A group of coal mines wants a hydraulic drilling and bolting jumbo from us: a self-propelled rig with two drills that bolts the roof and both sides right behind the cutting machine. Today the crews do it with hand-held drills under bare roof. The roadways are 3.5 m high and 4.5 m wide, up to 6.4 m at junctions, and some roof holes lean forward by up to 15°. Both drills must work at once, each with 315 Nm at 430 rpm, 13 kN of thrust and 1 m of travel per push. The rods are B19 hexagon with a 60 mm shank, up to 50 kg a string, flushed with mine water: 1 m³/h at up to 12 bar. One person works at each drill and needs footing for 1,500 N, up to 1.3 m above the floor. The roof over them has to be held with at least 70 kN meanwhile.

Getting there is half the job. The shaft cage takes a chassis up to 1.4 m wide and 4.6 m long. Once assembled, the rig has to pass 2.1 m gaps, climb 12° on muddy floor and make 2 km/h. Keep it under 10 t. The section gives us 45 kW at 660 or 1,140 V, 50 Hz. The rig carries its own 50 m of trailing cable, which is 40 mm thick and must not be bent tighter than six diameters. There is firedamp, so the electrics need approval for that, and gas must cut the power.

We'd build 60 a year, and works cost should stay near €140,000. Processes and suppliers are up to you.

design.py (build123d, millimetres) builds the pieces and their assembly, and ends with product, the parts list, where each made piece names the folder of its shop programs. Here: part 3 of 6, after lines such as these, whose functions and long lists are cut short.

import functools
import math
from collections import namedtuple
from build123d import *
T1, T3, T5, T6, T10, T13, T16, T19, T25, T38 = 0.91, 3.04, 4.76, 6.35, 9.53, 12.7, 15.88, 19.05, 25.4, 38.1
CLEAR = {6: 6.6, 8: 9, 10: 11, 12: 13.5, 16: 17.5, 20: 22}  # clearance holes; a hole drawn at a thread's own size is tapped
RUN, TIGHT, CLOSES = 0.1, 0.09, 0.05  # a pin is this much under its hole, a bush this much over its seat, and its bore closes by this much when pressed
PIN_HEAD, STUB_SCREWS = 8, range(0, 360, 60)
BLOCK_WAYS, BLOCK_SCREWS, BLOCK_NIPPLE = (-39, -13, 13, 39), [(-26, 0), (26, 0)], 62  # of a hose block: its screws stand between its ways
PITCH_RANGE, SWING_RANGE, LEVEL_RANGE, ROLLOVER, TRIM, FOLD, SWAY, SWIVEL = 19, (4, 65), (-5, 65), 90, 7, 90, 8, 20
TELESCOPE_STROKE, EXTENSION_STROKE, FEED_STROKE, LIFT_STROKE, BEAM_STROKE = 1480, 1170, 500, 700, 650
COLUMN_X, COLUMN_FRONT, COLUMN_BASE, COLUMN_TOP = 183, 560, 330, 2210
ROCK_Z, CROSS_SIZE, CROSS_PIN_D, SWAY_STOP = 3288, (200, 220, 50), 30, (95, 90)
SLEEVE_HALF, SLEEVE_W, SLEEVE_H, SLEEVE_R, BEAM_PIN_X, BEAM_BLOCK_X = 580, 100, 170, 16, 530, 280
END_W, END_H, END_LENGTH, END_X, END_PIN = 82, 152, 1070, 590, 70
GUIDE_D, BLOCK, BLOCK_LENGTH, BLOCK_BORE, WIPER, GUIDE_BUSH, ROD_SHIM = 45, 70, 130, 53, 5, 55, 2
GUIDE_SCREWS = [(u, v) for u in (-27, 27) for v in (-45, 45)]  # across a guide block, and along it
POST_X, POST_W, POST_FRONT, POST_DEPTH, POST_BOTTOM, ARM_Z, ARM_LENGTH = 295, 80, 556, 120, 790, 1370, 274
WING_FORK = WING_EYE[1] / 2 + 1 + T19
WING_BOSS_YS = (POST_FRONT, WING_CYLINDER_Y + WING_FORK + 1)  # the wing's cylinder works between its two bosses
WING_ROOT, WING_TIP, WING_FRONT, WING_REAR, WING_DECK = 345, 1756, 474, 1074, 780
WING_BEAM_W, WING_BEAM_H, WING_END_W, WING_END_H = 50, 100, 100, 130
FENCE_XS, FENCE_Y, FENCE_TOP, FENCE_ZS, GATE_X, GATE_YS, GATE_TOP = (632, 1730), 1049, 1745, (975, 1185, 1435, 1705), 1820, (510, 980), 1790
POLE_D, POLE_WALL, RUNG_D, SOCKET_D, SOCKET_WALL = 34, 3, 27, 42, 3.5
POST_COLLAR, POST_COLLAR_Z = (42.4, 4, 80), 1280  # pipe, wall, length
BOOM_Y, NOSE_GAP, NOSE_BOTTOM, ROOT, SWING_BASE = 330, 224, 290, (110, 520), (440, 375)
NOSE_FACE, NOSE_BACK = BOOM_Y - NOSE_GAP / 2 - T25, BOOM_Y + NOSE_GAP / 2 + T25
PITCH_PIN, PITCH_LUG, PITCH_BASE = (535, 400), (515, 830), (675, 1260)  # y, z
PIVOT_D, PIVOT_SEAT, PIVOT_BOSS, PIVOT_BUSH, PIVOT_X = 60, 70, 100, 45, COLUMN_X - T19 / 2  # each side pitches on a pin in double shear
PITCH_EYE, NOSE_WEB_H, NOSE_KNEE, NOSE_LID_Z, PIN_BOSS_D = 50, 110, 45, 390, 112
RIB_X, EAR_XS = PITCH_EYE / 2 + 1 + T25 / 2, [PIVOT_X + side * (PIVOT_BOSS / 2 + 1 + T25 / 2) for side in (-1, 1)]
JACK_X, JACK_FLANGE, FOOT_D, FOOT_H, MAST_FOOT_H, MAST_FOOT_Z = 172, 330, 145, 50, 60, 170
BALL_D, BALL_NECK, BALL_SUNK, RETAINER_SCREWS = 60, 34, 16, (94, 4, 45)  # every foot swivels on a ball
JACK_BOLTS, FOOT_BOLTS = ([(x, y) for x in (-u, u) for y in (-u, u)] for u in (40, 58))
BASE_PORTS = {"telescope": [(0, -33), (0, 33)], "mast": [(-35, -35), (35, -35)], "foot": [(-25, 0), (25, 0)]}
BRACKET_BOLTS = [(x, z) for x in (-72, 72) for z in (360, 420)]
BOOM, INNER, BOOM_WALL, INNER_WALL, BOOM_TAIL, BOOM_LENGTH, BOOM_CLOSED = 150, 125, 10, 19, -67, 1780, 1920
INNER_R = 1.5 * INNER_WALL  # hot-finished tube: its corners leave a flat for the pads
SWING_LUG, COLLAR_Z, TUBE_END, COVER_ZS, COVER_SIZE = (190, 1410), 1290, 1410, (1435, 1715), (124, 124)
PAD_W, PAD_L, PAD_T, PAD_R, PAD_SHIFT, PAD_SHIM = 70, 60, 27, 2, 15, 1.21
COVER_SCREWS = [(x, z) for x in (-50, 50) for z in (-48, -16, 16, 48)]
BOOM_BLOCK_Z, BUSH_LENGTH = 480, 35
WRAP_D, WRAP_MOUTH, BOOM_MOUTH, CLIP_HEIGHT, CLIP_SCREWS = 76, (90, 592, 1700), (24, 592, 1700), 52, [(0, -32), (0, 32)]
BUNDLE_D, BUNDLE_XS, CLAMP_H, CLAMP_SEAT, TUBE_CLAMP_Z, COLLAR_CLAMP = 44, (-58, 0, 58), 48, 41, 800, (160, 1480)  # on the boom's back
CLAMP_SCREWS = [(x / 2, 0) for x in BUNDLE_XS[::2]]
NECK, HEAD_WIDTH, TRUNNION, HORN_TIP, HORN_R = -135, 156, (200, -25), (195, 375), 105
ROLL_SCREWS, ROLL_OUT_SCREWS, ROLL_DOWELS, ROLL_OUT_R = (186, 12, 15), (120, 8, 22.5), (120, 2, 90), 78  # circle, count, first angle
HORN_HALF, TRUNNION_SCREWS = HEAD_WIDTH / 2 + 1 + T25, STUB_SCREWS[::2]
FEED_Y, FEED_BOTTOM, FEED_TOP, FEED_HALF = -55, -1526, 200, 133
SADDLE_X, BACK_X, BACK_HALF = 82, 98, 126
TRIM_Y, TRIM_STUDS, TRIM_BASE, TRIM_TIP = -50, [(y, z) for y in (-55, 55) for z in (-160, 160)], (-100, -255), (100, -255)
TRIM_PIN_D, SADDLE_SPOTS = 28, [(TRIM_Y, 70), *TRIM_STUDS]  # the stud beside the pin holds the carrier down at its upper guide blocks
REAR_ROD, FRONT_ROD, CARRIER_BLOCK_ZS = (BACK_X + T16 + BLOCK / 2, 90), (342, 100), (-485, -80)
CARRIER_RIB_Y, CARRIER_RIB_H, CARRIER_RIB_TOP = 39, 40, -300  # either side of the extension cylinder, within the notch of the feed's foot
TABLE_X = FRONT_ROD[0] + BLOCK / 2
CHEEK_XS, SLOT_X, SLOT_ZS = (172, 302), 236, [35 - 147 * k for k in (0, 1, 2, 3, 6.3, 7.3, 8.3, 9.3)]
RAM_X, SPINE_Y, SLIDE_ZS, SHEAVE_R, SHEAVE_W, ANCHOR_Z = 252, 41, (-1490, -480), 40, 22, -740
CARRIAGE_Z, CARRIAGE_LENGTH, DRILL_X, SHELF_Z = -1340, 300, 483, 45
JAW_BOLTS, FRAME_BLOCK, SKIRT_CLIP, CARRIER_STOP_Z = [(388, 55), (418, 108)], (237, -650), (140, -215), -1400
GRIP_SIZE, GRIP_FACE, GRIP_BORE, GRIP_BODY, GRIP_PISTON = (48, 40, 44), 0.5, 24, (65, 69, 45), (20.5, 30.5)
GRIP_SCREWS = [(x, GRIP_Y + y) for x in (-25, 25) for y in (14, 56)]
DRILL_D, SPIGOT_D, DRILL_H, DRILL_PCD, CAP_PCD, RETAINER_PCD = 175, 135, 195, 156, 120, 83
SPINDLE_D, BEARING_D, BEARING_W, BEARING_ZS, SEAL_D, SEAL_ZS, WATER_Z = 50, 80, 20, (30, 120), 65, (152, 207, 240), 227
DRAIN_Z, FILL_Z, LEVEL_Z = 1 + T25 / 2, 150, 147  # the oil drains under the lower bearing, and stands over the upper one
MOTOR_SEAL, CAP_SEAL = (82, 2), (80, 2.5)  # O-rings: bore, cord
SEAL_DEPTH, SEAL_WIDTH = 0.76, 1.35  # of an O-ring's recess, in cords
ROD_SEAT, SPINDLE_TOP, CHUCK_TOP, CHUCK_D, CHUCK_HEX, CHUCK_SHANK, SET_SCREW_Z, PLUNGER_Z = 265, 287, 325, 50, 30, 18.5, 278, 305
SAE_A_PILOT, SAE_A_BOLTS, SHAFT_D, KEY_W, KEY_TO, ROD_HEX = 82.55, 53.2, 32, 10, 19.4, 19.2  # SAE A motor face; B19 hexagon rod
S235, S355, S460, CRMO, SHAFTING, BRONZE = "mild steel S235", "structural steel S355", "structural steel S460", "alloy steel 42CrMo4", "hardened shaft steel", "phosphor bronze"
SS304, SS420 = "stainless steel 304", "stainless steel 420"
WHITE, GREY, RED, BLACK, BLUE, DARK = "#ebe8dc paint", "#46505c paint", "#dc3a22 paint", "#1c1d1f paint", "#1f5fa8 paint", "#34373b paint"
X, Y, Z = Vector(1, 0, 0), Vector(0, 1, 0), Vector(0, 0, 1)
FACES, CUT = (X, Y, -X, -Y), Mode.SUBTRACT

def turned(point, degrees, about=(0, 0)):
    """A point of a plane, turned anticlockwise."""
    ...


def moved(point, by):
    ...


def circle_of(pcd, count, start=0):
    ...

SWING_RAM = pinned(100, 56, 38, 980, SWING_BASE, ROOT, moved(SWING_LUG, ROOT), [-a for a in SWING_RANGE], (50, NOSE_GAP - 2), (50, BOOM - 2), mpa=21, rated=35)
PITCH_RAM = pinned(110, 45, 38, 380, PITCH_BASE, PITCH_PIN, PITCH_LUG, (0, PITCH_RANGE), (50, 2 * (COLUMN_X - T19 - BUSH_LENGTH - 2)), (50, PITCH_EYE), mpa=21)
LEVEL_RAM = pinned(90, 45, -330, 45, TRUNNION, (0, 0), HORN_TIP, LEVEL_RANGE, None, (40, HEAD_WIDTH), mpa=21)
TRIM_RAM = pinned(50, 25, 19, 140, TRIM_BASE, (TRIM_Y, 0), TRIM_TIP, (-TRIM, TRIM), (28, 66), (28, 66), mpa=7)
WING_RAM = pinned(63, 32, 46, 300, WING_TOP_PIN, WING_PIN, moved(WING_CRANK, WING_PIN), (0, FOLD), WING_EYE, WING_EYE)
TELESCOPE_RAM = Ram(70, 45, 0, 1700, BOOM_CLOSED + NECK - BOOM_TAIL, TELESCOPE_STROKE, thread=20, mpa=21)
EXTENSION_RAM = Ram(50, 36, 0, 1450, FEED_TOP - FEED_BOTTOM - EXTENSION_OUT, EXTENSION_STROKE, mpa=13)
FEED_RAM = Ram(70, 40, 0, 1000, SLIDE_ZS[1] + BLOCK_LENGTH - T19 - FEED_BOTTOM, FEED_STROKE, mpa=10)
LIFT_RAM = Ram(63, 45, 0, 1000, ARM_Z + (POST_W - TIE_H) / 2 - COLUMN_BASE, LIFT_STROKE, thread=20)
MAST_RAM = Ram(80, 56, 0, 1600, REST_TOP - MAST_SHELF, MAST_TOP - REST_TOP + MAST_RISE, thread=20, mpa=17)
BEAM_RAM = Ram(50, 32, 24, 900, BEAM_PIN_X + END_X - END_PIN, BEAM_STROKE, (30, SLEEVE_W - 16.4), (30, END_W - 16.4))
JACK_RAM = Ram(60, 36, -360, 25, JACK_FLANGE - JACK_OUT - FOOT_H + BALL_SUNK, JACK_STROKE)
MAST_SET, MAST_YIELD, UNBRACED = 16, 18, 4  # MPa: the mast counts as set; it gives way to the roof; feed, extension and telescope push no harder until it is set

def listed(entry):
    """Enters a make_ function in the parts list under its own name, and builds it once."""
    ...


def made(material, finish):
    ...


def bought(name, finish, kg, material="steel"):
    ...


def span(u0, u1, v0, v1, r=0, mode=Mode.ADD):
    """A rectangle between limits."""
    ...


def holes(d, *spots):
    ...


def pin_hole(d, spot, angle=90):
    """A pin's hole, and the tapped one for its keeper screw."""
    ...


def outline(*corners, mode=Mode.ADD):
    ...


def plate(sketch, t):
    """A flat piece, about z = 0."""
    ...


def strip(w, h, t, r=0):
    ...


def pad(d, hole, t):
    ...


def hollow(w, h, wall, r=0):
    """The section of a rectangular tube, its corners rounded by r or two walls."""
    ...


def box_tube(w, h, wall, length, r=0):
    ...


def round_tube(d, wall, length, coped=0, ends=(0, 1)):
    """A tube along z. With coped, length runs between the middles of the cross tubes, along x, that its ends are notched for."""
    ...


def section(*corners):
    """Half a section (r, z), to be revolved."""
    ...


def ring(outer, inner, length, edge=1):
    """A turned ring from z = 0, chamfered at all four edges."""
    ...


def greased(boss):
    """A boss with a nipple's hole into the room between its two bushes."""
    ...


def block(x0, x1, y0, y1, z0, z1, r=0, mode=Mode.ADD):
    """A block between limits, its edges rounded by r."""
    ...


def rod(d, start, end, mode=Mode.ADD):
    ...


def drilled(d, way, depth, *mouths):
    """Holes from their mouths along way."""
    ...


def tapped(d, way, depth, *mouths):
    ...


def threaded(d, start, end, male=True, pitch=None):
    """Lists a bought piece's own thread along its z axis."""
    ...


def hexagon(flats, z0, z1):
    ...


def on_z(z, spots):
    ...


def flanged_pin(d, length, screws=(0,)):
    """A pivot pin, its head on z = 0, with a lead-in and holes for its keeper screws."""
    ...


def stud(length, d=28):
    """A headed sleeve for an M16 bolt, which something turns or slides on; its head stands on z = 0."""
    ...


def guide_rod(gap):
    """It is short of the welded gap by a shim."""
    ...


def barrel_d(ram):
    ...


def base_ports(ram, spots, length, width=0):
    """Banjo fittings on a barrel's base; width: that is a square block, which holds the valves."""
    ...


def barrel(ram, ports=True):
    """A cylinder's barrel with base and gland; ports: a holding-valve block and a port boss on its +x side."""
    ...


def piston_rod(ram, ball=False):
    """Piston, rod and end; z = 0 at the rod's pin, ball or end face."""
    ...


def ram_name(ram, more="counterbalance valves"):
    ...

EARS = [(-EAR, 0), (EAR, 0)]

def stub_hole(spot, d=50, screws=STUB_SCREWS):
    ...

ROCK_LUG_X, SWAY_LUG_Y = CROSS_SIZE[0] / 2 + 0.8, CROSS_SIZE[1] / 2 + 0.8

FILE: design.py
@made(S355, WHITE)
def make_wing_beam():
    return box_tube(WING_BEAM_W, WING_BEAM_H, 5, WING_TIP - WING_ROOT)


@made(S355, WHITE)
def make_wing_root_beam():
    return box_tube(200, WING_BEAM_H, 8, WING_REAR - WING_FRONT - 2 * WING_BEAM_W)


@made(S355, WHITE)
def make_wing_rib():
    return box_tube(WING_BEAM_W, WING_BEAM_H, 5, WING_REAR - WING_FRONT - 2 * WING_BEAM_W)


@made(S235, WHITE)
def make_wing_deck():
    return strip(WING_TIP - WING_ROOT, WING_REAR - WING_FRONT, T5)


@made(S355, WHITE)
def make_wing_end():
    return box_tube(WING_END_W, WING_END_H, 5, WING_REAR - WING_FRONT)


@made(S235, WHITE)
def make_wing_end_cap():
    return strip(WING_END_W - 4, WING_END_H - 4, T5, 8)


@made(S235, WHITE)
def make_wing_step():
    return strip(170, WING_REAR - WING_FRONT + 60, T10, 15)


@made(S235, WHITE)
def make_rail_socket():
    with BuildPart() as p:
        add(round_tube(SOCKET_D, SOCKET_WALL, 120))
        drilled(9, X, SOCKET_D, *[(-SOCKET_D / 2, 0, z) for z in (45, 90)])
    return p.part


@made(S235, RED)
def make_post_collar():
    return round_tube(*POST_COLLAR)


@made(S355, RED)
def make_fence_post():
    return round_tube(POLE_D, POLE_WALL, FENCE_TOP - WING_DECK)


@bought("ribbed domed plug for 34 tube", "red plastic", 0.01, "HDPE")
def make_post_cap():
    bore = (POLE_D + TIGHT) / 2 - POLE_WALL
    with BuildPart() as p:
        revolve(section((0, -18), *[corner for z in (-18, -13, -8) for corner in ((bore - 1.5, z), (bore, z + 2), (bore, z + 3), (bore - 1.5, z + 3))], (bore - 1.5, 0), (POLE_D / 2, 0), (POLE_D / 2, 3), (11, 9), (0, 11)), Axis.Z)
    return p.part


@made(S355, RED)
def make_fence_rung():
    return round_tube(RUNG_D, 2.5, FENCE_XS[1] - FENCE_XS[0], POLE_D)


GATE_R = 90


@made(S355, RED)
def make_gate_hoop():
    half = (GATE_YS[1] - GATE_YS[0]) / 2
    with BuildPart() as p:
        with BuildLine(Plane.XZ):
            FilletPolyline((-half, 0), (-half, GATE_TOP - WING_DECK), (half, GATE_TOP - WING_DECK), (half, 0), radius=GATE_R)
        with BuildSketch(Location((-half, 0))):
            Circle(POLE_D / 2)
            Circle(POLE_D / 2 - POLE_WALL, mode=CUT)
        sweep()
    return p.part


@made(S355, RED)
def make_gate_rung():
    return round_tube(RUNG_D, 2.5, GATE_YS[1] - GATE_YS[0], POLE_D)


@made(S355, RED)
def make_gate_stile():
    return round_tube(RUNG_D, 2.5, GATE_TOP - FENCE_ZS[0] - RUNG_D / 2, POLE_D, (1,))


# ---------------------------------------------------------------- nose bracket and jacks

def nose_plate(*crown):
    right = [(SWING_BASE[0] - 20, NOSE_BOTTOM), (*SWING_BASE, 64), (330, 590, -140), *crown]
    outline(*right, *[(-c[0], *c[1:]) for c in right[::-1]])
    for side in (-1, 1):
        stub_hole((side * ROOT[0], ROOT[1]))
        pin_hole(50, (side * SWING_BASE[0], SWING_BASE[1]))
    holes(PITCH_EYE, (0, PITCH_PIN[1] - 30))


@made(S355, WHITE)
def make_nose_front():
    with BuildSketch() as s:
        nose_plate((ROOT[0], ROOT[1] + 20, 68))
        holes(16, *[(side * JACK_X + x, z) for side in (-1, 1) for x, z in BRACKET_BOLTS])
    return plate(s, T25)


@made(S355, WHITE)
def make_nose_back():
    with BuildSketch() as s:
        nose_plate((115, 840, 35))
    return plate(s, T25)


@made(S355, WHITE)
def make_nose_floor():
    return strip(700, NOSE_GAP, T19)


@made(S355, WHITE)
def make_nose_web():  # one stands before each rib, and one before each outer ear; its knee rises behind the boom's tail
    half, tip, top = NOSE_GAP / 2, NOSE_GAP / 2 - 10, NOSE_WEB_H + NOSE_KNEE + 10
    with BuildSketch() as s:
        outline((-half, 0), (half, 0), (half, top), (tip, top), (tip - NOSE_KNEE, NOSE_WEB_H + NOSE_KNEE, -NOSE_KNEE), (-half, NOSE_WEB_H))
    return plate(s, T25)


@made(S355, WHITE)
def make_nose_lid():  # closes the box between two webs, under the boom's tail
    return strip(EAR_XS[1] - RIB_X - T25, NOSE_GAP, T19)


@made(S355, WHITE)
def make_pitch_ear():  # a pair forks each of the column's bosses
    with BuildSketch() as s:
        outline((NOSE_BACK, NOSE_BOTTOM), (*PITCH_PIN, 62), (NOSE_BACK, 465))
        pin_hole(PIVOT_D, PITCH_PIN)
    return plate(s, T25)


@made(S355, WHITE)
def make_pitch_rib():  # two take the pitch cylinder's pull down the whole back of the nose, into its box
    with BuildSketch() as s:
        outline((NOSE_BACK, NOSE_BOTTOM), (*PITCH_PIN, 75), (*PITCH_LUG, 50), (NOSE_BACK, PITCH_LUG[1] + 45))
        pin_hole(50, PITCH_LUG)
    return plate(s, T25)


@made(S355, WHITE)
def make_pitch_boss():  # welded through the column's side
    return ring(PIVOT_BOSS, PIVOT_SEAT, PIVOT_BOSS)


@made(BRONZE, "bronze")
def make_pitch_bush():
    return ring(PIVOT_SEAT + TIGHT, PIVOT_D + CLOSES, PIVOT_BUSH, 0.6)


@made(S355, WHITE)
def make_pin_boss():  # stands under the head of each swing cylinder's pin
    with BuildSketch() as s:
        Circle(PIN_BOSS_D / 2)
        pin_hole(50, (0, 0))
    return plate(s, T13)


@made(S355, WHITE)
def make_jack_plate():
    with BuildSketch() as s:
        span(-95, 95, NOSE_BOTTOM, 460, 12)
        holes(CLEAR[16], *BRACKET_BOLTS)
    return plate(s, T19)


@made(S355, WHITE)
def make_jack_shelf():
    with BuildSketch() as s:
        outline((-90, NOSE_FACE - T19), (0, 0, 100), (90, NOSE_FACE - T19))
        holes(barrel_d(JACK_RAM) + 1, (0, 0))
        holes(10, *JACK_BOLTS)
    return plate(s, T25)


@made(S355, WHITE)
def make_jack_gusset():
    with BuildSketch() as s:
        outline((62, JACK_FLANGE), (NOSE_FACE - T19, JACK_FLANGE), (NOSE_FACE - T19, 450), (80, 435, 15))
    return plate(s, T19)


FOOT_DRAIN = 24


def foot_blank(height):
    """As turned: the ball's seat drains through the sole."""
    with BuildPart() as p:
        revolve(section((FOOT_DRAIN / 2, 0), (FOOT_D / 2 - 3, 0), (FOOT_D / 2, 3), (FOOT_D / 2, height - 14), (FOOT_D / 2 - 14, height), (BALL_D / 2 + 1, height), (BALL_D / 2, height - 1),
                        (BALL_D / 2, height - BALL_SUNK), (FOOT_DRAIN / 2, height - BALL_SUNK)), Axis.Z)
        with Locations((0, 0, height - BALL_SUNK)):
            Sphere(BALL_D / 2, arc_size2=0, align=(Align.CENTER, Align.CENTER, Align.MAX), mode=CUT)
    return p.part


def foot(height):
    with BuildPart() as p:
        add(foot_blank(height))
        drilled(8, -Z, 18, *on_z(height, circle_of(*RETAINER_SCREWS)))
    return p.part


@made(S355, BLACK)
def make_foot_retainer():  # slips over the ball's neck, and lifts the foot
    with BuildSketch() as s:
        Circle(58)
        holes(BALL_D - 5, (0, 0))
        span(0, FOOT_D, -BALL_NECK / 2 - 0.5, BALL_NECK / 2 + 0.5, mode=CUT)
        holes(CLEAR[8], *circle_of(*RETAINER_SCREWS))
    return plate(s, T6)


@made(S355, BLACK)
def make_jack_foot():
    return foot(FOOT_H)


@made(S355, WHITE)
def make_mast_foot():
    return foot(MAST_FOOT_H)


@made(S355, WHITE)
def make_mast_sole():
    with BuildSketch() as s:
        RectangleRounded(360, 340, 50)
        holes(60, (0, 0))
    return plate(s, T19)


# ---------------------------------------------------------------- boom

@made(S355, WHITE)
def make_boom_tube():
    with BuildPart() as p:
        extrude(hollow(BOOM, BOOM, BOOM_WALL), amount=TUBE_END - BOOM_TAIL)
        drilled(8, Y, BOOM_WALL, *[(u, -BOOM / 2, BOOM_BLOCK_Z - BOOM_TAIL) for u, _ in BLOCK_SCREWS])
        drilled(6, -Y, BOOM_WALL, *[(u, BOOM / 2, TUBE_CLAMP_Z - BOOM_TAIL) for u, _ in CLAMP_SCREWS])
    return p.part


@made(S355, WHITE)
def make_boom_end_plate():
    with BuildSketch() as s:
        RectangleRounded(BOOM - 8, BOOM - 8, 12)
        holes(CLEAR[20], (0, 0))
        holes(24, *BASE_PORTS["telescope"])
    return plate(s, T13)


@made(S355, WHITE)
def make_root_boss():  # two stub pins leave the tube free for the inner boom
    return ring(90, 60, BUSH_LENGTH + 1)


@made(BRONZE, "bronze")
def make_pivot_bush():
    return ring(60 + TIGHT, 50 + CLOSES, BUSH_LENGTH, 0.6)


COLLAR = BOOM / 2 + T16


def collar_holes():
    for z in COVER_ZS:
        span(-PAD_W / 2 - 0.3, PAD_W / 2 + 0.3, z + PAD_SHIFT - PAD_L / 2 - 0.3, z + PAD_SHIFT + PAD_L / 2 + 0.3, mode=CUT)
        holes(10, *[moved(spot, (0, z)) for spot in COVER_SCREWS])


@made(S355, WHITE)
def make_boom_cheek():
    with BuildSketch() as s:
        outline((45 - COLLAR, COLLAR_Z - 20, 45), (COLLAR - 45, COLLAR_Z - 20, 45), (COLLAR, SWING_LUG[1] - 70), (*SWING_LUG, 58), (COLLAR, 1640), (COLLAR, BOOM_LENGTH), (-COLLAR, BOOM_LENGTH))
        pin_hole(50, SWING_LUG)
        collar_holes()
        holes(6, *[moved(spot, COLLAR_CLAMP) for spot in CLAMP_SCREWS])
        with Locations((0, sum(COVER_ZS) / 2)):
            SlotOverall(100, 44, rotation=90, mode=CUT)
    return plate(s, T16)

@made(S355, WHITE)
def make_collar_plate():
    with BuildSketch() as s:
        span(-BOOM / 2, BOOM / 2, COLLAR_Z, BOOM_LENGTH)
        collar_holes()
    return plate(s, T16)


@made(BRONZE, "bronze")
def make_wear_pad():  # it spans the inner boom's flat, so that it takes the feed's twist too
    with BuildPart() as p:
        Box(PAD_W, PAD_L, PAD_T)
        fillet(p.edges().filter_by(Axis.X), PAD_R)
        drilled(5, Z, PAD_T, (0, 0, -PAD_T / 2))
    return p.part


@made(S355, WHITE)
def make_pad_cover():
    with BuildSketch() as s:
        RectangleRounded(*COVER_SIZE, 8)
        holes(CLEAR[10], *COVER_SCREWS)
        holes(8, (0, PAD_SHIFT))
    return plate(s, T19)


@made(SS304, "stainless steel")
def make_pad_shim():  # chosen to leave the inner boom 0.3 of play, and changed as the pad wears
    with BuildSketch() as s:
        RectangleRounded(PAD_W, PAD_L, PAD_R)
        holes(7, (0, 0))
    return plate(s, PAD_SHIM)


@bought("hose junction block, 25 MPa", "zinc steel", 2)
def make_hose_block():
    with BuildPart() as p:
        block(-52, 52, -40, 40, 0, 32, 2)
        for x in BLOCK_WAYS:
            rod(17, (x, -BLOCK_NIPPLE, 16), (x, BLOCK_NIPPLE, 16))
        drilled(CLEAR[8], Z, 32, *on_z(0, BLOCK_SCREWS))
    return p.part


@bought(f"stand-off band clip for a {WRAP_D} hose wrap", "zinc steel", 0.25)
def make_hose_clip():
    with BuildPart() as p:
        rod(WRAP_D + 4, (0, -12.5, CLIP_HEIGHT), (0, 12.5, CLIP_HEIGHT))
        block(-8, 8, -12.5, 12.5, 0, CLIP_HEIGHT)
        block(-15, 15, -45, 45, 0, 4)
        rod(WRAP_D, (0, -12.5, CLIP_HEIGHT), (0, 12.5, CLIP_HEIGHT), CUT)
        drilled(CLEAR[8], Z, 4, *on_z(0, CLIP_SCREWS))
    return p.part


@bought(f"three-way split hose clamp for bundles of {BUNDLE_D}", "zinc steel", 0.65)
def make_hose_clamp():
    half = BUNDLE_XS[-1] + BUNDLE_D / 2 + 6
    with BuildPart() as p:
        block(-half, half, -12.5, 12.5, 0, CLAMP_H, 1)
        drilled(BUNDLE_D, Y, 25, *[(x, -12.5, CLAMP_H / 2) for x in BUNDLE_XS])
        drilled(CLEAR[6], Z, CLAMP_H, *on_z(0, CLAMP_SCREWS))
        drilled(11, Z, CLAMP_H, *on_z(CLAMP_SEAT, CLAMP_SCREWS))
    return p.part


@made(S460, DARK)
def make_inner_boom():  # the pads' tracks are left bare and greased
    return box_tube(INNER, INNER, INNER_WALL, BOOM_CLOSED + NECK - BOOM_TAIL - 5, INNER_R)


@made(S355, WHITE)
def make_head_base():
    with BuildSketch() as s:
        RectangleRounded(BOOM, HEAD_WIDTH - 2, 8)
        holes(CLEAR[20], (0, 0))
    return plate(s, T19)


@made(S355, WHITE)
def make_head_cheek():
    with BuildSketch() as s:
        outline((-BOOM / 2 + 5, NECK + T19), (BOOM / 2 + 5, NECK + T19), (*TRUNNION, 52), (0, 0, 68))
        holes(100.4, (0, 0))
        stub_hole(TRUNNION, 40, TRUNNION_SCREWS)
    return plate(s, T16)


@made(S355, WHITE)
def make_head_boss():
    return greased(ring(100, 60, HEAD_WIDTH))


@made(S355, WHITE)
def make_horn_plate():
    with BuildSketch() as s:
        outline((0, 0, HORN_R), (230, 170, -140), (*HORN_TIP, 55), (165, 215, 215))
        pin_hole(50, (0, 0))
        pin_hole(40, HORN_TIP)
        holes(12, *circle_of(*ROLL_SCREWS))
    return plate(s, T25)


@made(S355, WHITE)
def make_horn_web():
    return strip(HEAD_WIDTH + 2, 190, T19)


ROLL = "helical-spline hydraulic rotary actuator, 180 degrees, 4400 Nm at 21 MPa, holding 10500 Nm, integral bearings, counterbalance valves"
ROLL_LENGTH, DOWEL_D, DOWEL_HOLE = BOOM_Y - HORN_HALF - FEED_Y - T19 / 2, 16, 16.03
DOWEL_LENGTH, DOWEL_DEPTH = 40, 24


@bought(ROLL, WHITE, 28)
def make_rollover_housing():
    with BuildPart() as p:
        revolve(section((0, 0), (HORN_R, 0), (HORN_R, 18), (80, 18), (80, ROLL_LENGTH - 28.2), (55.1, ROLL_LENGTH - 28.2), (55.1, 30), (0, 30)), Axis.Z)
        drilled(CLEAR[12], Z, 18, *on_z(0, circle_of(*ROLL_SCREWS)))
    return p.part


@bought(ROLL, WHITE, 19)
def make_rollover_shaft():  # two dowels in its flange pass the torque; their holes are drilled and reamed through the saddle's lug once that is screwed on
    with BuildPart() as p:
        revolve(section((0, 30.2), (55, 30.2), (55, ROLL_LENGTH - 28), (ROLL_OUT_R, ROLL_LENGTH - 28), (ROLL_OUT_R, ROLL_LENGTH), (29.8, ROLL_LENGTH), (29.8, ROLL_LENGTH + 26), (26, ROLL_LENGTH + 30), (0, ROLL_LENGTH + 30)), Axis.Z)
        drilled(DOWEL_D, -Z, DOWEL_DEPTH, *on_z(ROLL_LENGTH, circle_of(*ROLL_DOWELS)))
        tapped(16, -Z, 26, *on_z(ROLL_LENGTH, circle_of(*ROLL_OUT_SCREWS)))
    return p.part


@listed({"bought": f"ISO2338 {DOWEL_D}x{DOWEL_LENGTH}"})
def make_dowel():  # tight in the rollover's flange, and a push fit in the saddle's lug
    with BuildPart() as p:
        rod(DOWEL_D, (0, 0, 0), (0, 0, DOWEL_LENGTH))
        chamfer(p.edges().filter_by(GeomType.CIRCLE), DOWEL_D / 10)
    return p.part


# ---------------------------------------------------------------- feed

@made(S355, WHITE)
def make_saddle_lug():
    with BuildSketch() as s:
        outline((SADDLE_X, -175), (SADDLE_X, 190), (SADDLE_X - 15, 190), (0, 0, ROLL_OUT_R), (SADDLE_X - 15, -175))
        holes(60, (0, 0))
        holes(CLEAR[16], *circle_of(*ROLL_OUT_SCREWS))
        holes(DOWEL_HOLE, *circle_of(*ROLL_DOWELS))
    return plate(s, T19)


def block_bolts(y, *zs):
    """(y, z) of the bolts of the guide blocks that stand at zs on a pair of rods."""
    return [(side * y + u, z + BLOCK_LENGTH / 2 + v) for side in (-1, 1) for z in zs for u, v in GUIDE_SCREWS]


SADDLE_HALF, SADDLE_NIPPLES = 95, [(TRIM_Y, -105), (TRIM_Y, 105)]


@made(S355, WHITE)
def make_saddle():  # the feed trims about the round hole, held down by studs in the five wide arcs; the narrow ones clear bolt heads
    pivot = (TRIM_Y, 0)
    covered = [spot for spot in block_bolts(REAR_ROD[1], CARRIER_BLOCK_ZS[1]) if abs(spot[0]) < SADDLE_HALF]
    with BuildSketch() as s:
        outline((*TRIM_BASE, 28), (-30, -202), (SADDLE_HALF - 10, -187, 15), (SADDLE_HALF - 10, 187, 15), (10 - SADDLE_HALF, 187, 15), (-SADDLE_HALF - 5, -100))
        pin_hole(TRIM_PIN_D, pivot, 180)
        holes(16, TRIM_BASE)
        holes(8, *SADDLE_NIPPLES)
        for width, spots in ((29, SADDLE_SPOTS), (17, covered)):
            for spot in spots:
                SlotArc(Edge.make_three_point_arc(*(turned(spot, a, pivot) for a in (-TRIM, 0, TRIM))), width, mode=CUT)
    return plate(s, T16)


WINDOW_ZS = [-370 - 135 * k for k in range(7)]
FEED_BLOCK_Z = (WINDOW_ZS[4] + WINDOW_ZS[5]) / 2
EDGE_ROW_Y, EDGE_ROW_ZS = REAR_ROD[1] + GUIDE_SCREWS[-1][0], range(165, -556, -45)  # the row of holes that the guide blocks' outer bolts stand in


@made(S355, WHITE)
def make_carrier_back():
    with BuildSketch() as s:
        span(-BACK_HALF, BACK_HALF, FEED_BOTTOM - T19, FEED_TOP - 5)
        holes(TRIM_PIN_D, (TRIM_Y, 0))
        holes(16, *SADDLE_SPOTS)
        holes(8, *[moved(spot, (0, FEED_BLOCK_Z)) for spot in BLOCK_SCREWS], *[moved(ear, (0, CARRIER_STOP_Z)) for ear in EARS])
        holes(CLEAR[8], *sorted({*block_bolts(REAR_ROD[1], *CARRIER_BLOCK_ZS), *[(side * EDGE_ROW_Y, z) for side in (-1, 1) for z in EDGE_ROW_ZS if abs(z - TRIM_TIP[1]) > 30]}))
        with Locations(*[(0, z) for z in WINDOW_ZS]):
            RectangleRounded(70, 95, 12, mode=CUT)
    return plate(s, T16)


@made(S355, WHITE)
def make_carrier_skirt():
    low, high = CARRIER_BLOCK_ZS[0], CARRIER_BLOCK_ZS[1] + BLOCK_LENGTH
    with BuildSketch() as s:
        outline((BACK_X, FEED_BOTTOM - T19), (BACK_X + 24, FEED_BOTTOM - T19), (BACK_X + 24, low), (CHEEK_XS[0] - 4, low), (CHEEK_XS[0] - 4, high), (BACK_X, high))
        holes(22, *[(REAR_ROD[0], z + BLOCK_LENGTH / 2) for z in CARRIER_BLOCK_ZS])
        holes(8, *[moved(spot, SKIRT_CLIP) for spot in CLIP_SCREWS])
    return plate(s, T10)


@made(S355, WHITE)
def make_carrier_foot():
    root, half = BACK_X + T16, CARRIER_RIB_Y + T6 / 2
    with BuildSketch() as s:
        outline((root, -half), (root + CARRIER_RIB_H, -half), (REAR_ROD[0], 0, 34), (root + CARRIER_RIB_H, half), (root, half))
        holes(CLEAR[16], (REAR_ROD[0], 0))
    return plate(s, T19)


@made(S355, WHITE)
def make_carrier_rib():  # the pair keeps the back straight under the extension cylinder's push on the foot, and runs out between the high skirts
    root, edge = BACK_X + T16, BACK_X + T16 + CARRIER_RIB_H
    with BuildSketch() as s:
        outline((root, FEED_BOTTOM), (edge, FEED_BOTTOM), (edge, CARRIER_RIB_TOP - 2 * CARRIER_RIB_H), (root + T6, CARRIER_RIB_TOP), (root, CARRIER_RIB_TOP))
    return plate(s, T6)


@made(S355, WHITE)
def make_tapped_pad():
    return pad(48, 16, T16)


@made(S355, DARK)
def make_wheel_pad():  # a chain wheel's stud sits in it, so that its bolt bears no shear; it guides the chain's inner side too
    return pad(2 * SHEAVE_R + 6, WHEEL_STUD_D, T13)


def rod_holes():
    holes(CLEAR[16], *[(x, side * y) for x, y in (REAR_ROD, FRONT_ROD) for side in (-1, 1)])


@made(S355, WHITE)
def make_feed_foot():
    with BuildSketch() as s:
        span(BACK_X + 21, TABLE_X, 2 - BACK_HALF, BACK_HALF - 2, 8)
        span(CHEEK_XS[0], TABLE_X, -FEED_HALF - T10, FEED_HALF + T10, 8)
        span(BACK_X, REAR_ROD[0] + 42, -46, 46, 10, CUT)
        rod_holes()
        holes(CLEAR[16], *[(RAM_X, y) for y in (-26, 0, 26)])
    return plate(s, T19)


@made(S355, WHITE)
def make_head_plate():
    with BuildSketch() as s:
        span(BACK_X + 21, DRILL_X - 40, -FEED_HALF - T10, FEED_HALF + T10, 15)
        rod_holes()
        holes(CLEAR[16], (REAR_ROD[0], 0))
        holes(CLEAR[16], *[(x, side * y) for x, y in JAW_BOLTS for side in (-1, 1)])
    return plate(s, T25)


@made(S355, WHITE)
def make_brace_jaw():  # the pair bears on the rock, and carries the rod gripper; all its screws come from below
    with BuildSketch() as s:
        outline((378, 35, 12), (DRILL_X + 10, 35, 12), (DRILL_X + 75, 80, 15), (DRILL_X + 75, 125, 15), (378, 128, 12))
        holes(16, *JAW_BOLTS)
        holes(8, *[moved(spot, (DRILL_X, 0)) for spot in GRIP_SCREWS])
    return plate(s, T38)


@made(CRMO, "blackened steel")
def make_grip_jaw():  # z toward the drill's axis from the cylinder's rod; the brace jaw above keeps it from turning
    wide, long, high = GRIP_SIZE
    with BuildPart() as p:
        block(-wide / 2, wide / 2, -high / 2, high / 2, 0, long)
        drilled(GRIP_BORE, Y, high, (0, -high / 2, long + GRIP_FACE))
        drilled(10, Z, 22, (0, 0, 0))
    return p.part


@made(S355, WHITE)
def make_feed_cheek():
    with BuildSketch() as s:
        span(*CHEEK_XS, FEED_BOTTOM, FEED_TOP)
        with Locations(*[(SLOT_X, z) for z in SLOT_ZS]):
            SlotOverall(115, 30, rotation=90, mode=CUT)
        holes(8, *[moved(spot, FRAME_BLOCK) for spot in BLOCK_SCREWS])
        holes(38, (SLOT_X - 20, FEED_TOP - 50), (SLOT_X - 25, FEED_BOTTOM + 85))
        holes(22, *[(RAM_X, z + FEED_STROKE) for z in SHEAVE_ZS])  # with the slide up, a grease gun reaches the chain wheels
        with Locations((SLOT_X + 30, FEED_BOTTOM + 70)):
            SlotOverall(70, 28, rotation=90, mode=CUT)
    return plate(s, T10)


@made(S355, WHITE)
def make_chain_bar():
    with BuildSketch() as s:
        span(REAR_ROD[0] + BLOCK / 2 + 2, RAM_X - 12, -FEED_HALF, FEED_HALF)
        span(RAM_X - 47, RAM_X + 20, -SLIDE_HALF, SLIDE_HALF, 5, CUT)
        holes(16, *[(RAM_X - SHEAVE_R, side * CHAIN_Y) for side in (-1, 1)])
    return plate(s, T38)


@made(SHAFTING, "#3a3c40 chrome")
def make_feed_rod():
    return guide_rod(FEED_TOP - FEED_BOTTOM)


SHEAVE_ZS = [z + BLOCK_LENGTH / 2 for z in SLIDE_ZS]
WHEEL_Y, SLIDE_HALF, ANCHOR_REACH, WHEEL_STUD_D, WHEEL_BORE = SPINE_Y + T16 + T13, SPINE_Y + T16 + 3, 36, 40, 48
CHAIN_Y = WHEEL_Y + 0.5 + (SHEAVE_W - 3) / 2


@made(S355, DARK)
def make_slide_spine():
    with BuildSketch() as s:
        span(RAM_X - 44, RAM_X + 42, SLIDE_ZS[0], SLIDE_ZS[1] + BLOCK_LENGTH)
        for z in SLIDE_ZS:
            span(RAM_X, TABLE_X, z, z + BLOCK_LENGTH)
        holes(16, *[(RAM_X, z) for z in SHEAVE_ZS])
    return plate(s, T16)


@made(S355, DARK)
def make_slide_cap():
    with BuildSketch() as s:
        Rectangle(84, 2 * SPINE_Y)
        holes(CLEAR[16], (0, 0))
    return plate(s, T19)


def block_plate(length, *zs, window=0):
    """It ties the guide blocks that stand at zs on the front rods."""
    with BuildSketch() as s:
        RectangleRounded(2 * FRONT_ROD[1] + BLOCK + 14, length, 8)
        holes(CLEAR[8], *block_bolts(FRONT_ROD[1], *zs))
        if window:
            holes(window, (0, 0))
    return plate(s, T13)


@made(S355, WHITE)
def make_slide_plate():
    return block_plate(BLOCK_LENGTH + 20, -BLOCK_LENGTH / 2, window=30)


def chain_wheel_blank(stock=0):
    """As turned, with stock in the bore for the grinder."""
    bore, mouth, tread, rim, flange = WHEEL_BORE / 2 - stock, WHEEL_BORE / 2 + 1, SHEAVE_R - 7, SHEAVE_R + 6, SHEAVE_W - 3
    with BuildPart() as p:
        revolve(section((mouth, 0), (tread - 0.5, 0), (tread, 0.5), (tread, flange - 1), (tread + 1, flange), (rim, flange), (rim, SHEAVE_W - 0.5), (rim - 0.5, SHEAVE_W),
                        (mouth, SHEAVE_W), (bore, SHEAVE_W - 1 - stock), (bore, 1 + stock)), Axis.Z)
    return p.part


@made(CRMO, "blackened steel")
def make_chain_wheel():  # hardened, since the chain bears on it with the edges of its plates
    return chain_wheel_blank()


@made(BRONZE, "bronze")
def make_wheel_bush():
    return ring(WHEEL_BORE + TIGHT, WHEEL_STUD_D + CLOSES, SHEAVE_W, 0.6)


@made(S355, WHITE)
def make_carriage_plate():
    return block_plate(CARRIAGE_LENGTH + 10, -CARRIAGE_LENGTH / 2, CARRIAGE_LENGTH / 2 - BLOCK_LENGTH)


@made(S355, WHITE)
def make_anchor_plate():
    ear, spine, guide = RAM_X + SHEAVE_R, RAM_X + 45, FRONT_ROD[0] - GUIDE_D / 2 - 3
    half = [(TABLE_X, 70), (guide, 70), (guide, CHAIN_Y + 20), (ear - 20, CHAIN_Y + 20), (ear - 20, SLIDE_HALF), (spine, SLIDE_HALF)]
    with BuildSketch() as s:
        outline(*half, *[(x, -y) for x, y in half[::-1]])
        holes(16, (ear, -CHAIN_Y), (ear, CHAIN_Y))
    return plate(s, T38)


@bought("leaf chain anchor M16 with pin, for BL 434 chain", "zinc steel", 0.12)
def make_chain_anchor():  # screwed in or out by half turns to tension the chain, which then keeps it from turning
    with BuildPart() as p:
        rod(16, (0, 0, -16), (0, 0, 5))
        block(-10, 10, -9, 9, 4, ANCHOR_REACH, 2)
        rod(5, (0, -12, ANCHOR_REACH - 7), (0, 12, ANCHOR_REACH - 7))
    threaded(16, 4, -16)
    return p.part


@bought("cross-drilled grease bolt M16 x 60, class 10.9, with nipple", "zinc steel", 0.12)
def make_grease_bolt():
    with BuildPart() as p:
        hexagon(24, 0, 10)
        revolve(section((0, -60), (8, -60), (8, 10), (4, 10), (2.3, 16), (3.25, 18.5), (2, 21), (0, 21)), Axis.Z)
    threaded(16, 0, -60)
    return p.part


SHELF_R = 96


@made(S355, WHITE)
def make_drill_shelf():
    with BuildSketch() as s:
        outline((TABLE_X + T13 - DRILL_X, -112), (0, 0, SHELF_R), (TABLE_X + T13 - DRILL_X, 112))
        holes(SPIGOT_D + 0.5, (0, 0))
        holes(CLEAR[10], *circle_of(DRILL_PCD, 4, 45))
    with BuildPart() as p:
        add(plate(s, T25))
        drilled(11, -X, SHELF_R / 2, (SHELF_R, 0, 0))  # the way to the bath's drain plug
    return p.part


@made(S355, WHITE)
def make_drill_gusset():
    with BuildSketch() as s:
        outline((0, 0), (75, 0), (75, 110), (30, 170), (0, 170))
        span(18, 55, 35, 105, 12, CUT)
    return plate(s, T13)


@made(S355, WHITE)
def make_drill_housing():  # an O-ring lies in the recess at each end, round the motor's pilot and the cap's
    r, seat, shoulder, pilot = DRILL_D / 2, BEARING_D / 2 - 0.015, T25 + 1, SAE_A_PILOT / 2  # N7
    (low_r, low), (top_r, top) = ((bore + SEAL_WIDTH * cord, SEAL_DEPTH * cord) for bore, (_, cord) in ((pilot, MOTOR_SEAL), (seat, CAP_SEAL)))
    with BuildPart() as p:
        revolve(section((low_r, 0), (SPIGOT_D / 2 - 1, 0), (SPIGOT_D / 2, 1), (SPIGOT_D / 2, shoulder), (r - 1, shoulder), (r, shoulder + 1), (r, DRILL_H - 5), (r - 5, DRILL_H),
                        (top_r, DRILL_H), (top_r, DRILL_H - top), (seat + 0.3, DRILL_H - top), (seat, DRILL_H - top - 0.5),
                        (seat, BEARING_ZS[0]), (35, BEARING_ZS[0]), (35, 7.5), (pilot, 7.5), (pilot, low + 0.5), (pilot + 0.3, low), (low_r, low)), Axis.Z)
        drilled(12, Z, 26, (0, -SAE_A_BOLTS, 0), (0, SAE_A_BOLTS, 0))
        drilled(10, Z, 26, *on_z(shoulder, circle_of(DRILL_PCD, 4, 45)))
        drilled(10, -Z, 26, *on_z(DRILL_H, circle_of(CAP_PCD, 6, 30)))
        drilled(16, -X, r - 30, (r, 0, FILL_Z))
        drilled(10, -X, SPIGOT_D / 2 - 30, (SPIGOT_D / 2, 0, DRAIN_Z))
    return p.part


def o_ring(bore, cord):
    with BuildPart() as p:
        Torus((bore + cord) / 2, cord / 2)
    return p.part


@listed({"bought": "ORING {}x{}".format(*MOTOR_SEAL), "material": "rubber NBR"})
def make_motor_seal():
    return o_ring(*MOTOR_SEAL)


@listed({"bought": "ORING {}x{}".format(*CAP_SEAL), "material": "rubber NBR"})
def make_cap_seal():
    return o_ring(*CAP_SEAL)


@bought("oil filling plug M16 with a 0.3 bar relief valve, set with sealant", "brass", 0.04, "brass")
def make_oil_plug():  # with the drill upright, the bath is filled to this hole
    with BuildPart() as p:
        rod(16, (0, 0, -14), (0, 0, 0))
        hexagon(19, 0, 8)
    threaded(16, 0, -14)
    return p.part


@bought("headless socket plug M10, magnetic, set with sealant", "zinc steel", 0.006)
def make_bath_plug():  # drains the bearings' bath through the shelf's edge
    with BuildPart() as p:
        rod(10, (0, 0, -12), (0, 0, 0))
        with BuildSketch():
            RegularPolygon(2.5, 6, major_radius=False)
        extrude(amount=-5, mode=CUT)
    threaded(10, 0, -12)
    return p.part


CAP_FLANGE, CAP_NECK, CAP_TOP, BEARING_SHIM, NIPPLE_LENGTH = 16, 50, SEAL_ZS[2] + 8.3, 0.5, 40


@made(SS304, "stainless steel")
def make_water_cap():  # holds the upper bearing, the oil seal and the two seals of the water gallery, with a drain between
    low, seal, pilot = BEARING_ZS[1] + BEARING_W + BEARING_SHIM + 0.05, SEAL_D / 2, BEARING_D / 2 - 0.06
    with BuildPart() as p:
        revolve(section((36, low), (pilot - 1, low), (pilot, low + 1), (pilot, DRILL_H), (71, DRILL_H), (72, DRILL_H + 1), (72, DRILL_H + CAP_FLANGE - 1), (71, DRILL_H + CAP_FLANGE), (CAP_NECK, DRILL_H + CAP_FLANGE),
                        (CAP_NECK, CAP_TOP - 1), (CAP_NECK - 1, CAP_TOP), (seal + 1, CAP_TOP), (seal, CAP_TOP - 1), (seal, SEAL_ZS[1]), (27, SEAL_ZS[1]), (27, SEAL_ZS[0] + 8), (seal, SEAL_ZS[0] + 8), (seal, low + 6)), Axis.Z)
        drilled(CLEAR[10], Z, CAP_FLANGE, *on_z(DRILL_H, circle_of(CAP_PCD, 6, 30)))
        drilled(6, -Z, 14, *on_z(CAP_TOP, circle_of(RETAINER_PCD, 4, 45)))
        drilled(16, -X, 24, (CAP_NECK, 0, WATER_Z))
        drilled(5, X, 50, (-72, 0, DRILL_H + 6))
        drilled(7, -X, 15, (BEARING_D / 2, 0, LEVEL_Z))  # lets the oil in above the bearing
    return p.part


@made(SS304, "stainless steel")
def make_seal_retainer():  # the water pushes the top seal out with 1.6 kN
    with BuildSketch() as s:
        Circle(CAP_NECK)
        holes(SPINDLE_D + 4, (0, 0))
        holes(CLEAR[6], *circle_of(RETAINER_PCD, 4, 45))
    return plate(s, T3)


@bought("hose nipple M16, bore 10, stainless, set with sealant", "stainless steel", 0.06, "stainless steel 316")
def make_water_nipple():
    with BuildPart() as p:
        rod(16, (0, 0, -14), (0, 0, NIPPLE_LENGTH))
        hexagon(19, 0, 9)
        drilled(10, Z, NIPPLE_LENGTH + 14, (0, 0, -14))
    threaded(16, 0, -14)
    return p.part


@bought("shim ring DIN 988 63 x 80 x 0.5", "steel", 0.007)
def make_bearing_shim():  # chosen to leave the bearings 0.05 of end float
    return ring(BEARING_D - 0.3, 63, BEARING_SHIM, 0.1)


SPINDLE_FOOT, SHAFT_DEPTH, SPINDLE_NOSE, WATER_BORE, ROD_SEAL = 14, 46, 48, 10, 2.5
JOURNAL_D, JOURNAL_TOP, COLLAR_ZS = SPINDLE_D + 0.02, SEAL_ZS[2] + 14, (BEARING_ZS[0] + BEARING_W, BEARING_ZS[1])  # m5


def spindle_blank(stock=0):
    """As turned, with stock on the journals for the grinder. The drill rod stands on the socket's floor, on an O-ring round the water bore."""
    r, nose, socket, seal = JOURNAL_D / 2 + stock, SPINDLE_NOSE / 2, CHUCK_HEX / 2 - 0.25, (WATER_BORE / 2 + 0.9 * ROD_SEAL, ROD_SEAT - SEAL_DEPTH * ROD_SEAL)
    with BuildPart() as p:
        revolve(section((SHAFT_D / 2 + 1, SPINDLE_FOOT), (r - 1 - stock, SPINDLE_FOOT), (r, SPINDLE_FOOT + 1 + stock), (r, COLLAR_ZS[0]), (29, COLLAR_ZS[0]), (29, COLLAR_ZS[1]), (r, COLLAR_ZS[1]), (r, JOURNAL_TOP - 4 * stock), (nose, JOURNAL_TOP + 4),
                        (nose, SPINDLE_TOP - 1), (nose - 1, SPINDLE_TOP), (socket, SPINDLE_TOP), (socket, ROD_SEAT), (seal[0], ROD_SEAT), seal, (WATER_BORE / 2, seal[1]), (WATER_BORE / 2, WATER_Z - 8), (0, WATER_Z - 8),
                        (0, SPINDLE_FOOT + SHAFT_DEPTH), (SHAFT_D / 2, SPINDLE_FOOT + SHAFT_DEPTH), (SHAFT_D / 2, SPINDLE_FOOT + 1)), Axis.Z)
    return p.part


@made(SS420, "stainless steel")
def make_spindle():
    with BuildPart() as p:
        add(spindle_blank())
        block(0, KEY_TO, -KEY_W / 2, KEY_W / 2, SPINDLE_FOOT, SPINDLE_FOOT + SHAFT_DEPTH - 3, mode=CUT)
        with BuildSketch(Plane.XY.offset(SPINDLE_TOP)):
            RegularPolygon(CHUCK_HEX / 2, 6, major_radius=False)
        extrude(amount=ROD_SEAT + 3 - SPINDLE_TOP, mode=CUT)
        drilled(7, X, JOURNAL_D, (-JOURNAL_D / 2, 0, WATER_Z))
        drilled(6, Y, SPINDLE_NOSE, (0, -SPINDLE_NOSE / 2, SET_SCREW_Z))
    return p.part


@listed({"bought": "ORING 10x2.5", "material": "rubber NBR"})
def make_rod_seal():
    return o_ring(WATER_BORE, ROD_SEAL)


SHANK_FLATS, CHUCK_PILOT, CHUCK_MOUTH = CHUCK_HEX - RUN, 19.5, 28


def chuck_blank():
    """As turned, with a lead-in for the drill rod."""
    r, shank, low, bore, mouth = CHUCK_D / 2, CHUCK_HEX / 2 + 2, SPINDLE_TOP - CHUCK_SHANK, CHUCK_PILOT / 2, CHUCK_MOUTH / 2
    with BuildPart() as p:
        revolve(section((bore, low), (shank - 1, low), (shank, low + 1), (shank, SPINDLE_TOP), (r - 1, SPINDLE_TOP), (r, SPINDLE_TOP + 1), (r, CHUCK_TOP - 2), (r - 2, CHUCK_TOP), (mouth, CHUCK_TOP), (bore, CHUCK_TOP - 6)), Axis.Z)
    return p.part


@made(CRMO, "blackened steel")
def make_chuck():  # for a B19 hexagon rod with a 60 shank; a wear part, which two set screws hold in the spindle
    with BuildPart() as p:
        add(chuck_blank())
        with BuildSketch(Plane.XY.offset(SPINDLE_TOP)):
            Circle(CHUCK_D / 2)
            RegularPolygon(SHANK_FLATS / 2, 6, major_radius=False, mode=CUT)
        extrude(amount=-CHUCK_SHANK, mode=CUT)
        with BuildSketch(Plane.XY.offset(CHUCK_TOP)):
            RegularPolygon(ROD_HEX / 2, 6, major_radius=False)
        extrude(amount=ROD_SEAT - CHUCK_TOP, mode=CUT)
        drilled(10, Y, CHUCK_D, (0, -CHUCK_D / 2, PLUNGER_Z))
    return p.part


@listed({"bought": "ISO4026 M6x8"})
def make_set_screw():
    with BuildPart() as p:
        rod(6, (0, 0, 0), (0, 0, -8))
        with BuildSketch():
            RegularPolygon(1.5, 6, major_radius=False)
        extrude(amount=-3, mode=CUT)
    return p.part


@bought("ball plunger M10 x 15, stainless, heavy spring 110 N, with hexagon socket", "stainless steel", 0.007, "stainless steel 304")
def make_ball_plunger():  # two snap into the groove of the rod's shank, and draw the rod back
    with BuildPart() as p:
        revolve(section((0, -17), (1.6, -16.5), (2.8, -15), (5, -15), (5, 0), (0, 0)), Axis.Z)
        with BuildSketch():
            RegularPolygon(2.5, 6, major_radius=False)
        extrude(amount=-4, mode=CUT)
    threaded(10, 0, -15)
    return p.part


TAPER = "tapered roller bearing 32010 X, 50 x 80 x 20"


@bought(TAPER, "steel", 0.15)
def make_bearing_cup():  # its thick end on z = 0
    with BuildPart() as p:
        revolve(section((34, 0), (BEARING_D / 2, 0), (BEARING_D / 2, 15.5), (37.5, 15.5)), Axis.Z)
    return p.part


@bought(TAPER, "steel", 0.24)
def make_bearing_cone():
    with BuildPart() as p:
        revolve(section((SPINDLE_D / 2, 1), (34.2, 1), (37.47, 15.5), (31, BEARING_W), (SPINDLE_D / 2, BEARING_W)), Axis.Z)
    return p.part


def lip_seal():
    """As sold: its lip 0.8 under the shaft and its rubber rim 0.3 over the bore."""
    rim = SEAL_D / 2 + 0.15
    with BuildPart() as p:
        revolve(section((SPINDLE_D / 2 - 0.4, 6), (27, 0), (rim, 0), (rim, 8), (31, 8), (31, 2), (28, 2), (27, 7)), Axis.Z)
    return p.part


@bought("rotary shaft seal 50 x 65 x 8, NBR", "black rubber", 0.03, "rubber NBR")
def make_shaft_seal():
    return lip_seal()


@bought("high-pressure rotary shaft seal 50 x 65 x 8, 20 bar, NBR with stainless spring", "black rubber", 0.03, "rubber NBR")
def make_water_seal():
    return lip_seal()


ORBITAL = "orbital hydraulic motor 130 cm3, SAE A, shaft 32 with key, 315 Nm, 430 rpm"


@bought(ORBITAL, BLUE, 10, "cast iron")
def make_drill_motor():
    with BuildPart() as p:
        with BuildSketch():
            outline((0, -SAE_A_BOLTS, 14), (3, 0, 48), (0, SAE_A_BOLTS, 14), (-3, 0, 48))
            holes(CLEAR[12], (0, -SAE_A_BOLTS), (0, SAE_A_BOLTS))
        extrude(amount=-16)
        rod(SAE_A_PILOT - 0.05, (0, 0, 0), (0, 0, 6))
        rod(78, (0, 0, -16), (0, 0, -60))
        block(-55, 55, -43, 43, -55, -190, 16)
        block(30, 72, -38, 38, -120, -180, 4)
        rod(80, (0, 0, -185), (0, 0, -205))
        drilled(SHAFT_D + 0.1, -Z, 66, (0, 0, 6))
        drilled(50.2, -Z, 20.2, (0, 0, -19.9))
    return p.part


@bought(ORBITAL, "steel", 1)
def make_drill_motor_shaft():
    with BuildPart() as p:
        rod(SHAFT_D - 0.02, (0, 0, -59.8), (0, 0, SPINDLE_FOOT + SHAFT_DEPTH - 4))
        rod(50, (0, 0, -20), (0, 0, -40))
        block(0, KEY_TO - 0.3, 0.01 - KEY_W / 2, KEY_W / 2 - 0.01, SPINDLE_FOOT + 2, SPINDLE_FOOT + SHAFT_DEPTH - 6)
    return p.part


# ---------------------------------------------------------------- pins and studs, from quenched and tempered bar

def stub_blank():
    return flanged_pin(50, T25 + BUSH_LENGTH, STUB_SCREWS)


@made(CRMO, WHITE)
def make_stub_pin():  # grease goes through it to the bush
    with BuildPart() as p:
        add(stub_blank())
        drilled(8, -Z, 12, (0, 0, PIN_HEAD))
        drilled(5.5, -Z, PIN_HEAD + T25 + BUSH_LENGTH, (0, 0, PIN_HEAD))
    return p.part


GREASE_D, GREASE_DEPTH = 6.5, 76  # a pin's grease way, and its cross hole under the head


def greased_pin(blank, d):
    """A nipple in its head feeds a cross hole, which lies where the pin is least bent."""
    floor = -GREASE_DEPTH - 3
    with BuildPart() as p:
        add(blank)
        drilled(8, -Z, 12, (0, 0, PIN_HEAD))
        drilled(GREASE_D, -Z, PIN_HEAD - floor, (0, 0, PIN_HEAD))
        add(Solid.make_cone(GREASE_D / 2, 0, 0.3 * GREASE_D, Plane((0, 0, floor), z_dir=-Z)), mode=CUT)
        drilled(4, -Y, d, (0, d / 2, -GREASE_DEPTH))
    return p.part


def pitch_pin_blank():
    return flanged_pin(PIVOT_D, PIVOT_BOSS + 2 + 2 * T25)


@made(CRMO, WHITE)
def make_pitch_pin():
    return greased_pin(pitch_pin_blank(), PIVOT_D)


@made(CRMO, "zinc steel")
def make_pitch_rod_pin():
    return flanged_pin(50, 2 * RIB_X + T25)


def swing_base_blank():
    return flanged_pin(50, NOSE_GAP + 2 * T25 + T13)


@made(CRMO, WHITE)
def make_swing_base_pin():
    return greased_pin(swing_base_blank(), 50)


def rod_eye_blank():
    return flanged_pin(50, 2 * COLLAR + T13)


@made(CRMO, WHITE)
def make_rod_eye_pin():
    return greased_pin(rod_eye_blank(), 50)


@made(CRMO, "zinc steel")
def make_pitch_base_pin():
    return flanged_pin(50, 2 * COLUMN_X)


@made(CRMO, WHITE)
def make_head_pin():
    return flanged_pin(50, 2 * HORN_HALF - 2)


@made(CRMO, WHITE)
def make_horn_pin():
    return flanged_pin(40, 2 * HORN_HALF)


@made(CRMO, WHITE)
def make_trunnion_pin():
    return flanged_pin(40, T16 + 21, TRUNNION_SCREWS)


@made(CRMO, WHITE)
def make_wing_pin():
    return flanged_pin(40, WING_BOSS_YS[1] - WING_BOSS_YS[0] + POST_DEPTH + 2 + 2 * T19)


@made(CRMO, WHITE)
def make_wing_ram_pin():
    return flanged_pin(30, 2 * WING_FORK)


@made(CRMO, WHITE)
def make_rock_pin():
    return flanged_pin(CROSS_PIN_D, 2 * (ROCK_LUG_X + T19))


@made(CRMO, WHITE)
def make_sway_pin():  # ends short of the rock pin
    return flanged_pin(CROSS_PIN_D, 115)


@made(CRMO, WHITE)
def make_beam_ram_pin():
    return flanged_pin(30, SLEEVE_W - 1)


@made(CRMO, "zinc steel")
def make_beam_end_pin():
    return flanged_pin(30, END_W - 1)


@made(CRMO, "zinc steel")
def make_trim_pin():  # it stands in saddle and carrier, and passes the feed's thrust from one to the other
    return flanged_pin(TRIM_PIN_D, 2 * T16 - 0.5)


STUD_SHIM = 1


@made(CRMO, "zinc steel")
def make_saddle_stud():
    return stud(BACK_X - SADDLE_X + 0.3 - STUD_SHIM)


@bought("shim ring DIN 988 18 x 25 x 1", "steel", 0.002)
def make_stud_shim():  # chosen to leave the saddle 0.4 of play under each stud's head
    return ring(25, 18, STUD_SHIM, 0.1)


@made(CRMO, "zinc steel")
def make_trim_stud():  # a class 12.9 screw, tightened to 300 Nm, keeps it from sliding and rocking on its foot
    return stud(TRIM_RAM.tip[1] + 1)


def wheel_stud_blank():
    return stud(T13 + SHEAVE_W + 1, WHEEL_STUD_D)


@made(CRMO, "zinc steel")
def make_wheel_stud():  # grease from its bolt reaches the wheel's bush by the cross hole
    with BuildPart() as p:
        add(wheel_stud_blank())
        drilled(4, X, WHEEL_STUD_D, (-WHEEL_STUD_D / 2, 0, -SHEAVE_W / 2))
    return p.part


# ---------------------------------------------------------------- cylinders

@bought(ram_name(SWING_RAM), BLACK, 42)
def make_swing_barrel():
    return barrel(SWING_RAM)


@bought(ram_name(SWING_RAM), "chrome", 25)
def make_swing_rod():
    return piston_rod(SWING_RAM)

@bought(ram_name(PITCH_RAM), WHITE, 27)
def make_pitch_barrel():
    return barrel(PITCH_RAM)


@bought(ram_name(PITCH_RAM), "chrome", 10)
def make_pitch_rod():
    return piston_rod(PITCH_RAM)


TRUNNION_HALF = HEAD_WIDTH / 2 - 4 - T16


@bought(ram_name(LEVEL_RAM, "trunnion sockets and counterbalance valves"), BLACK, 17)
def make_level_barrel():
    with BuildPart() as p:
        add(barrel(LEVEL_RAM))
        block(-54, 54, -TRUNNION_HALF, TRUNNION_HALF, -35, 35, 4)
        rod(LEVEL_RAM.rod + 2 * RUN, (0, 0, -40), (0, 0, 50), CUT)
        for side in (-1, 1):
            drilled(40, -side * Y, 22, (0, side * TRUNNION_HALF, 0))
    return p.part


@bought(ram_name(LEVEL_RAM, "trunnion sockets and counterbalance valves"), "chrome", 9)
def make_level_rod():
    return piston_rod(LEVEL_RAM)


@bought(ram_name(TRIM_RAM, "pilot checks"), WHITE, 2.2)
def make_trim_barrel():
    return barrel(TRIM_RAM, False)


@bought(ram_name(TRIM_RAM, "pilot checks"), "chrome", 1)
def make_trim_rod():
    return piston_rod(TRIM_RAM)


@bought(ram_name(WING_RAM), WHITE, 5)
def make_wing_barrel():
    return barrel(WING_RAM)


@bought(ram_name(WING_RAM), "chrome", 3)
def make_wing_rod():
    return piston_rod(WING_RAM)


def ported_barrel(ram, *ports):
    with BuildPart() as p:
        add(barrel(ram, False))
        base_ports(ram, *ports)
    return p.part


FLUSH_BASE = "both ports and cartridge counterbalance valves in the end face of its round base"
MAST_BASE = f"both ports, a pilot check, a yield valve set to {MAST_YIELD} MPa and a stroke-end unloader in its base block"


@bought(ram_name(TELESCOPE_RAM, FLUSH_BASE), BLACK, 21)
def make_telescope_barrel():  # its base is no wider than its tube, so that the inner boom's tail has no edge to strike
    return ported_barrel(TELESCOPE_RAM, BASE_PORTS["telescope"], T13 + 22)


@bought(ram_name(TELESCOPE_RAM, FLUSH_BASE), "chrome", 23)
def make_telescope_rod():
    return piston_rod(TELESCOPE_RAM)


@bought(ram_name(EXTENSION_RAM), BLACK, 12)
def make_extension_barrel():
    return barrel(EXTENSION_RAM, False)


@bought(ram_name(EXTENSION_RAM), "chrome", 13)
def make_extension_rod():
    return piston_rod(EXTENSION_RAM)


@bought(ram_name(FEED_RAM, "ports through the rod and counterbalance valve"), BLACK, 12)
def make_feed_barrel():
    return barrel(FEED_RAM, False)


@bought(ram_name(FEED_RAM, "ports through the rod and counterbalance valve"), "chrome", 9)
def make_feed_piston_rod():
    with BuildPart() as p:
        add(piston_rod(FEED_RAM))
        block(-24, 24, -37, 37, -30, 0, 2)
        drilled(FEED_RAM.thread, -Z, 36, (0, 0, 0))
    return p.part


@bought(ram_name(LIFT_RAM), WHITE, 13)
def make_lift_barrel():
    return barrel(LIFT_RAM, False)


@bought(ram_name(LIFT_RAM), "chrome", 13)
def make_lift_rod():
    return piston_rod(LIFT_RAM)


@bought(ram_name(MAST_RAM, MAST_BASE), BLACK, 32)
def make_mast_barrel():
    return ported_barrel(MAST_RAM, BASE_PORTS["mast"], T19 + 22, 112)


@bought(ram_name(MAST_RAM, MAST_BASE), "chrome", 33)
def make_mast_rod():
    return piston_rod(MAST_RAM)


@bought(ram_name(BEAM_RAM, "pilot checks"), BLACK, 6)
def make_beam_barrel():
    return barrel(BEAM_RAM, False)


@bought(ram_name(BEAM_RAM, "pilot checks"), "chrome", 5)
def make_beam_rod():
    return piston_rod(BEAM_RAM)


JACK = "gland flange, ball end, pilot check and yield valve"
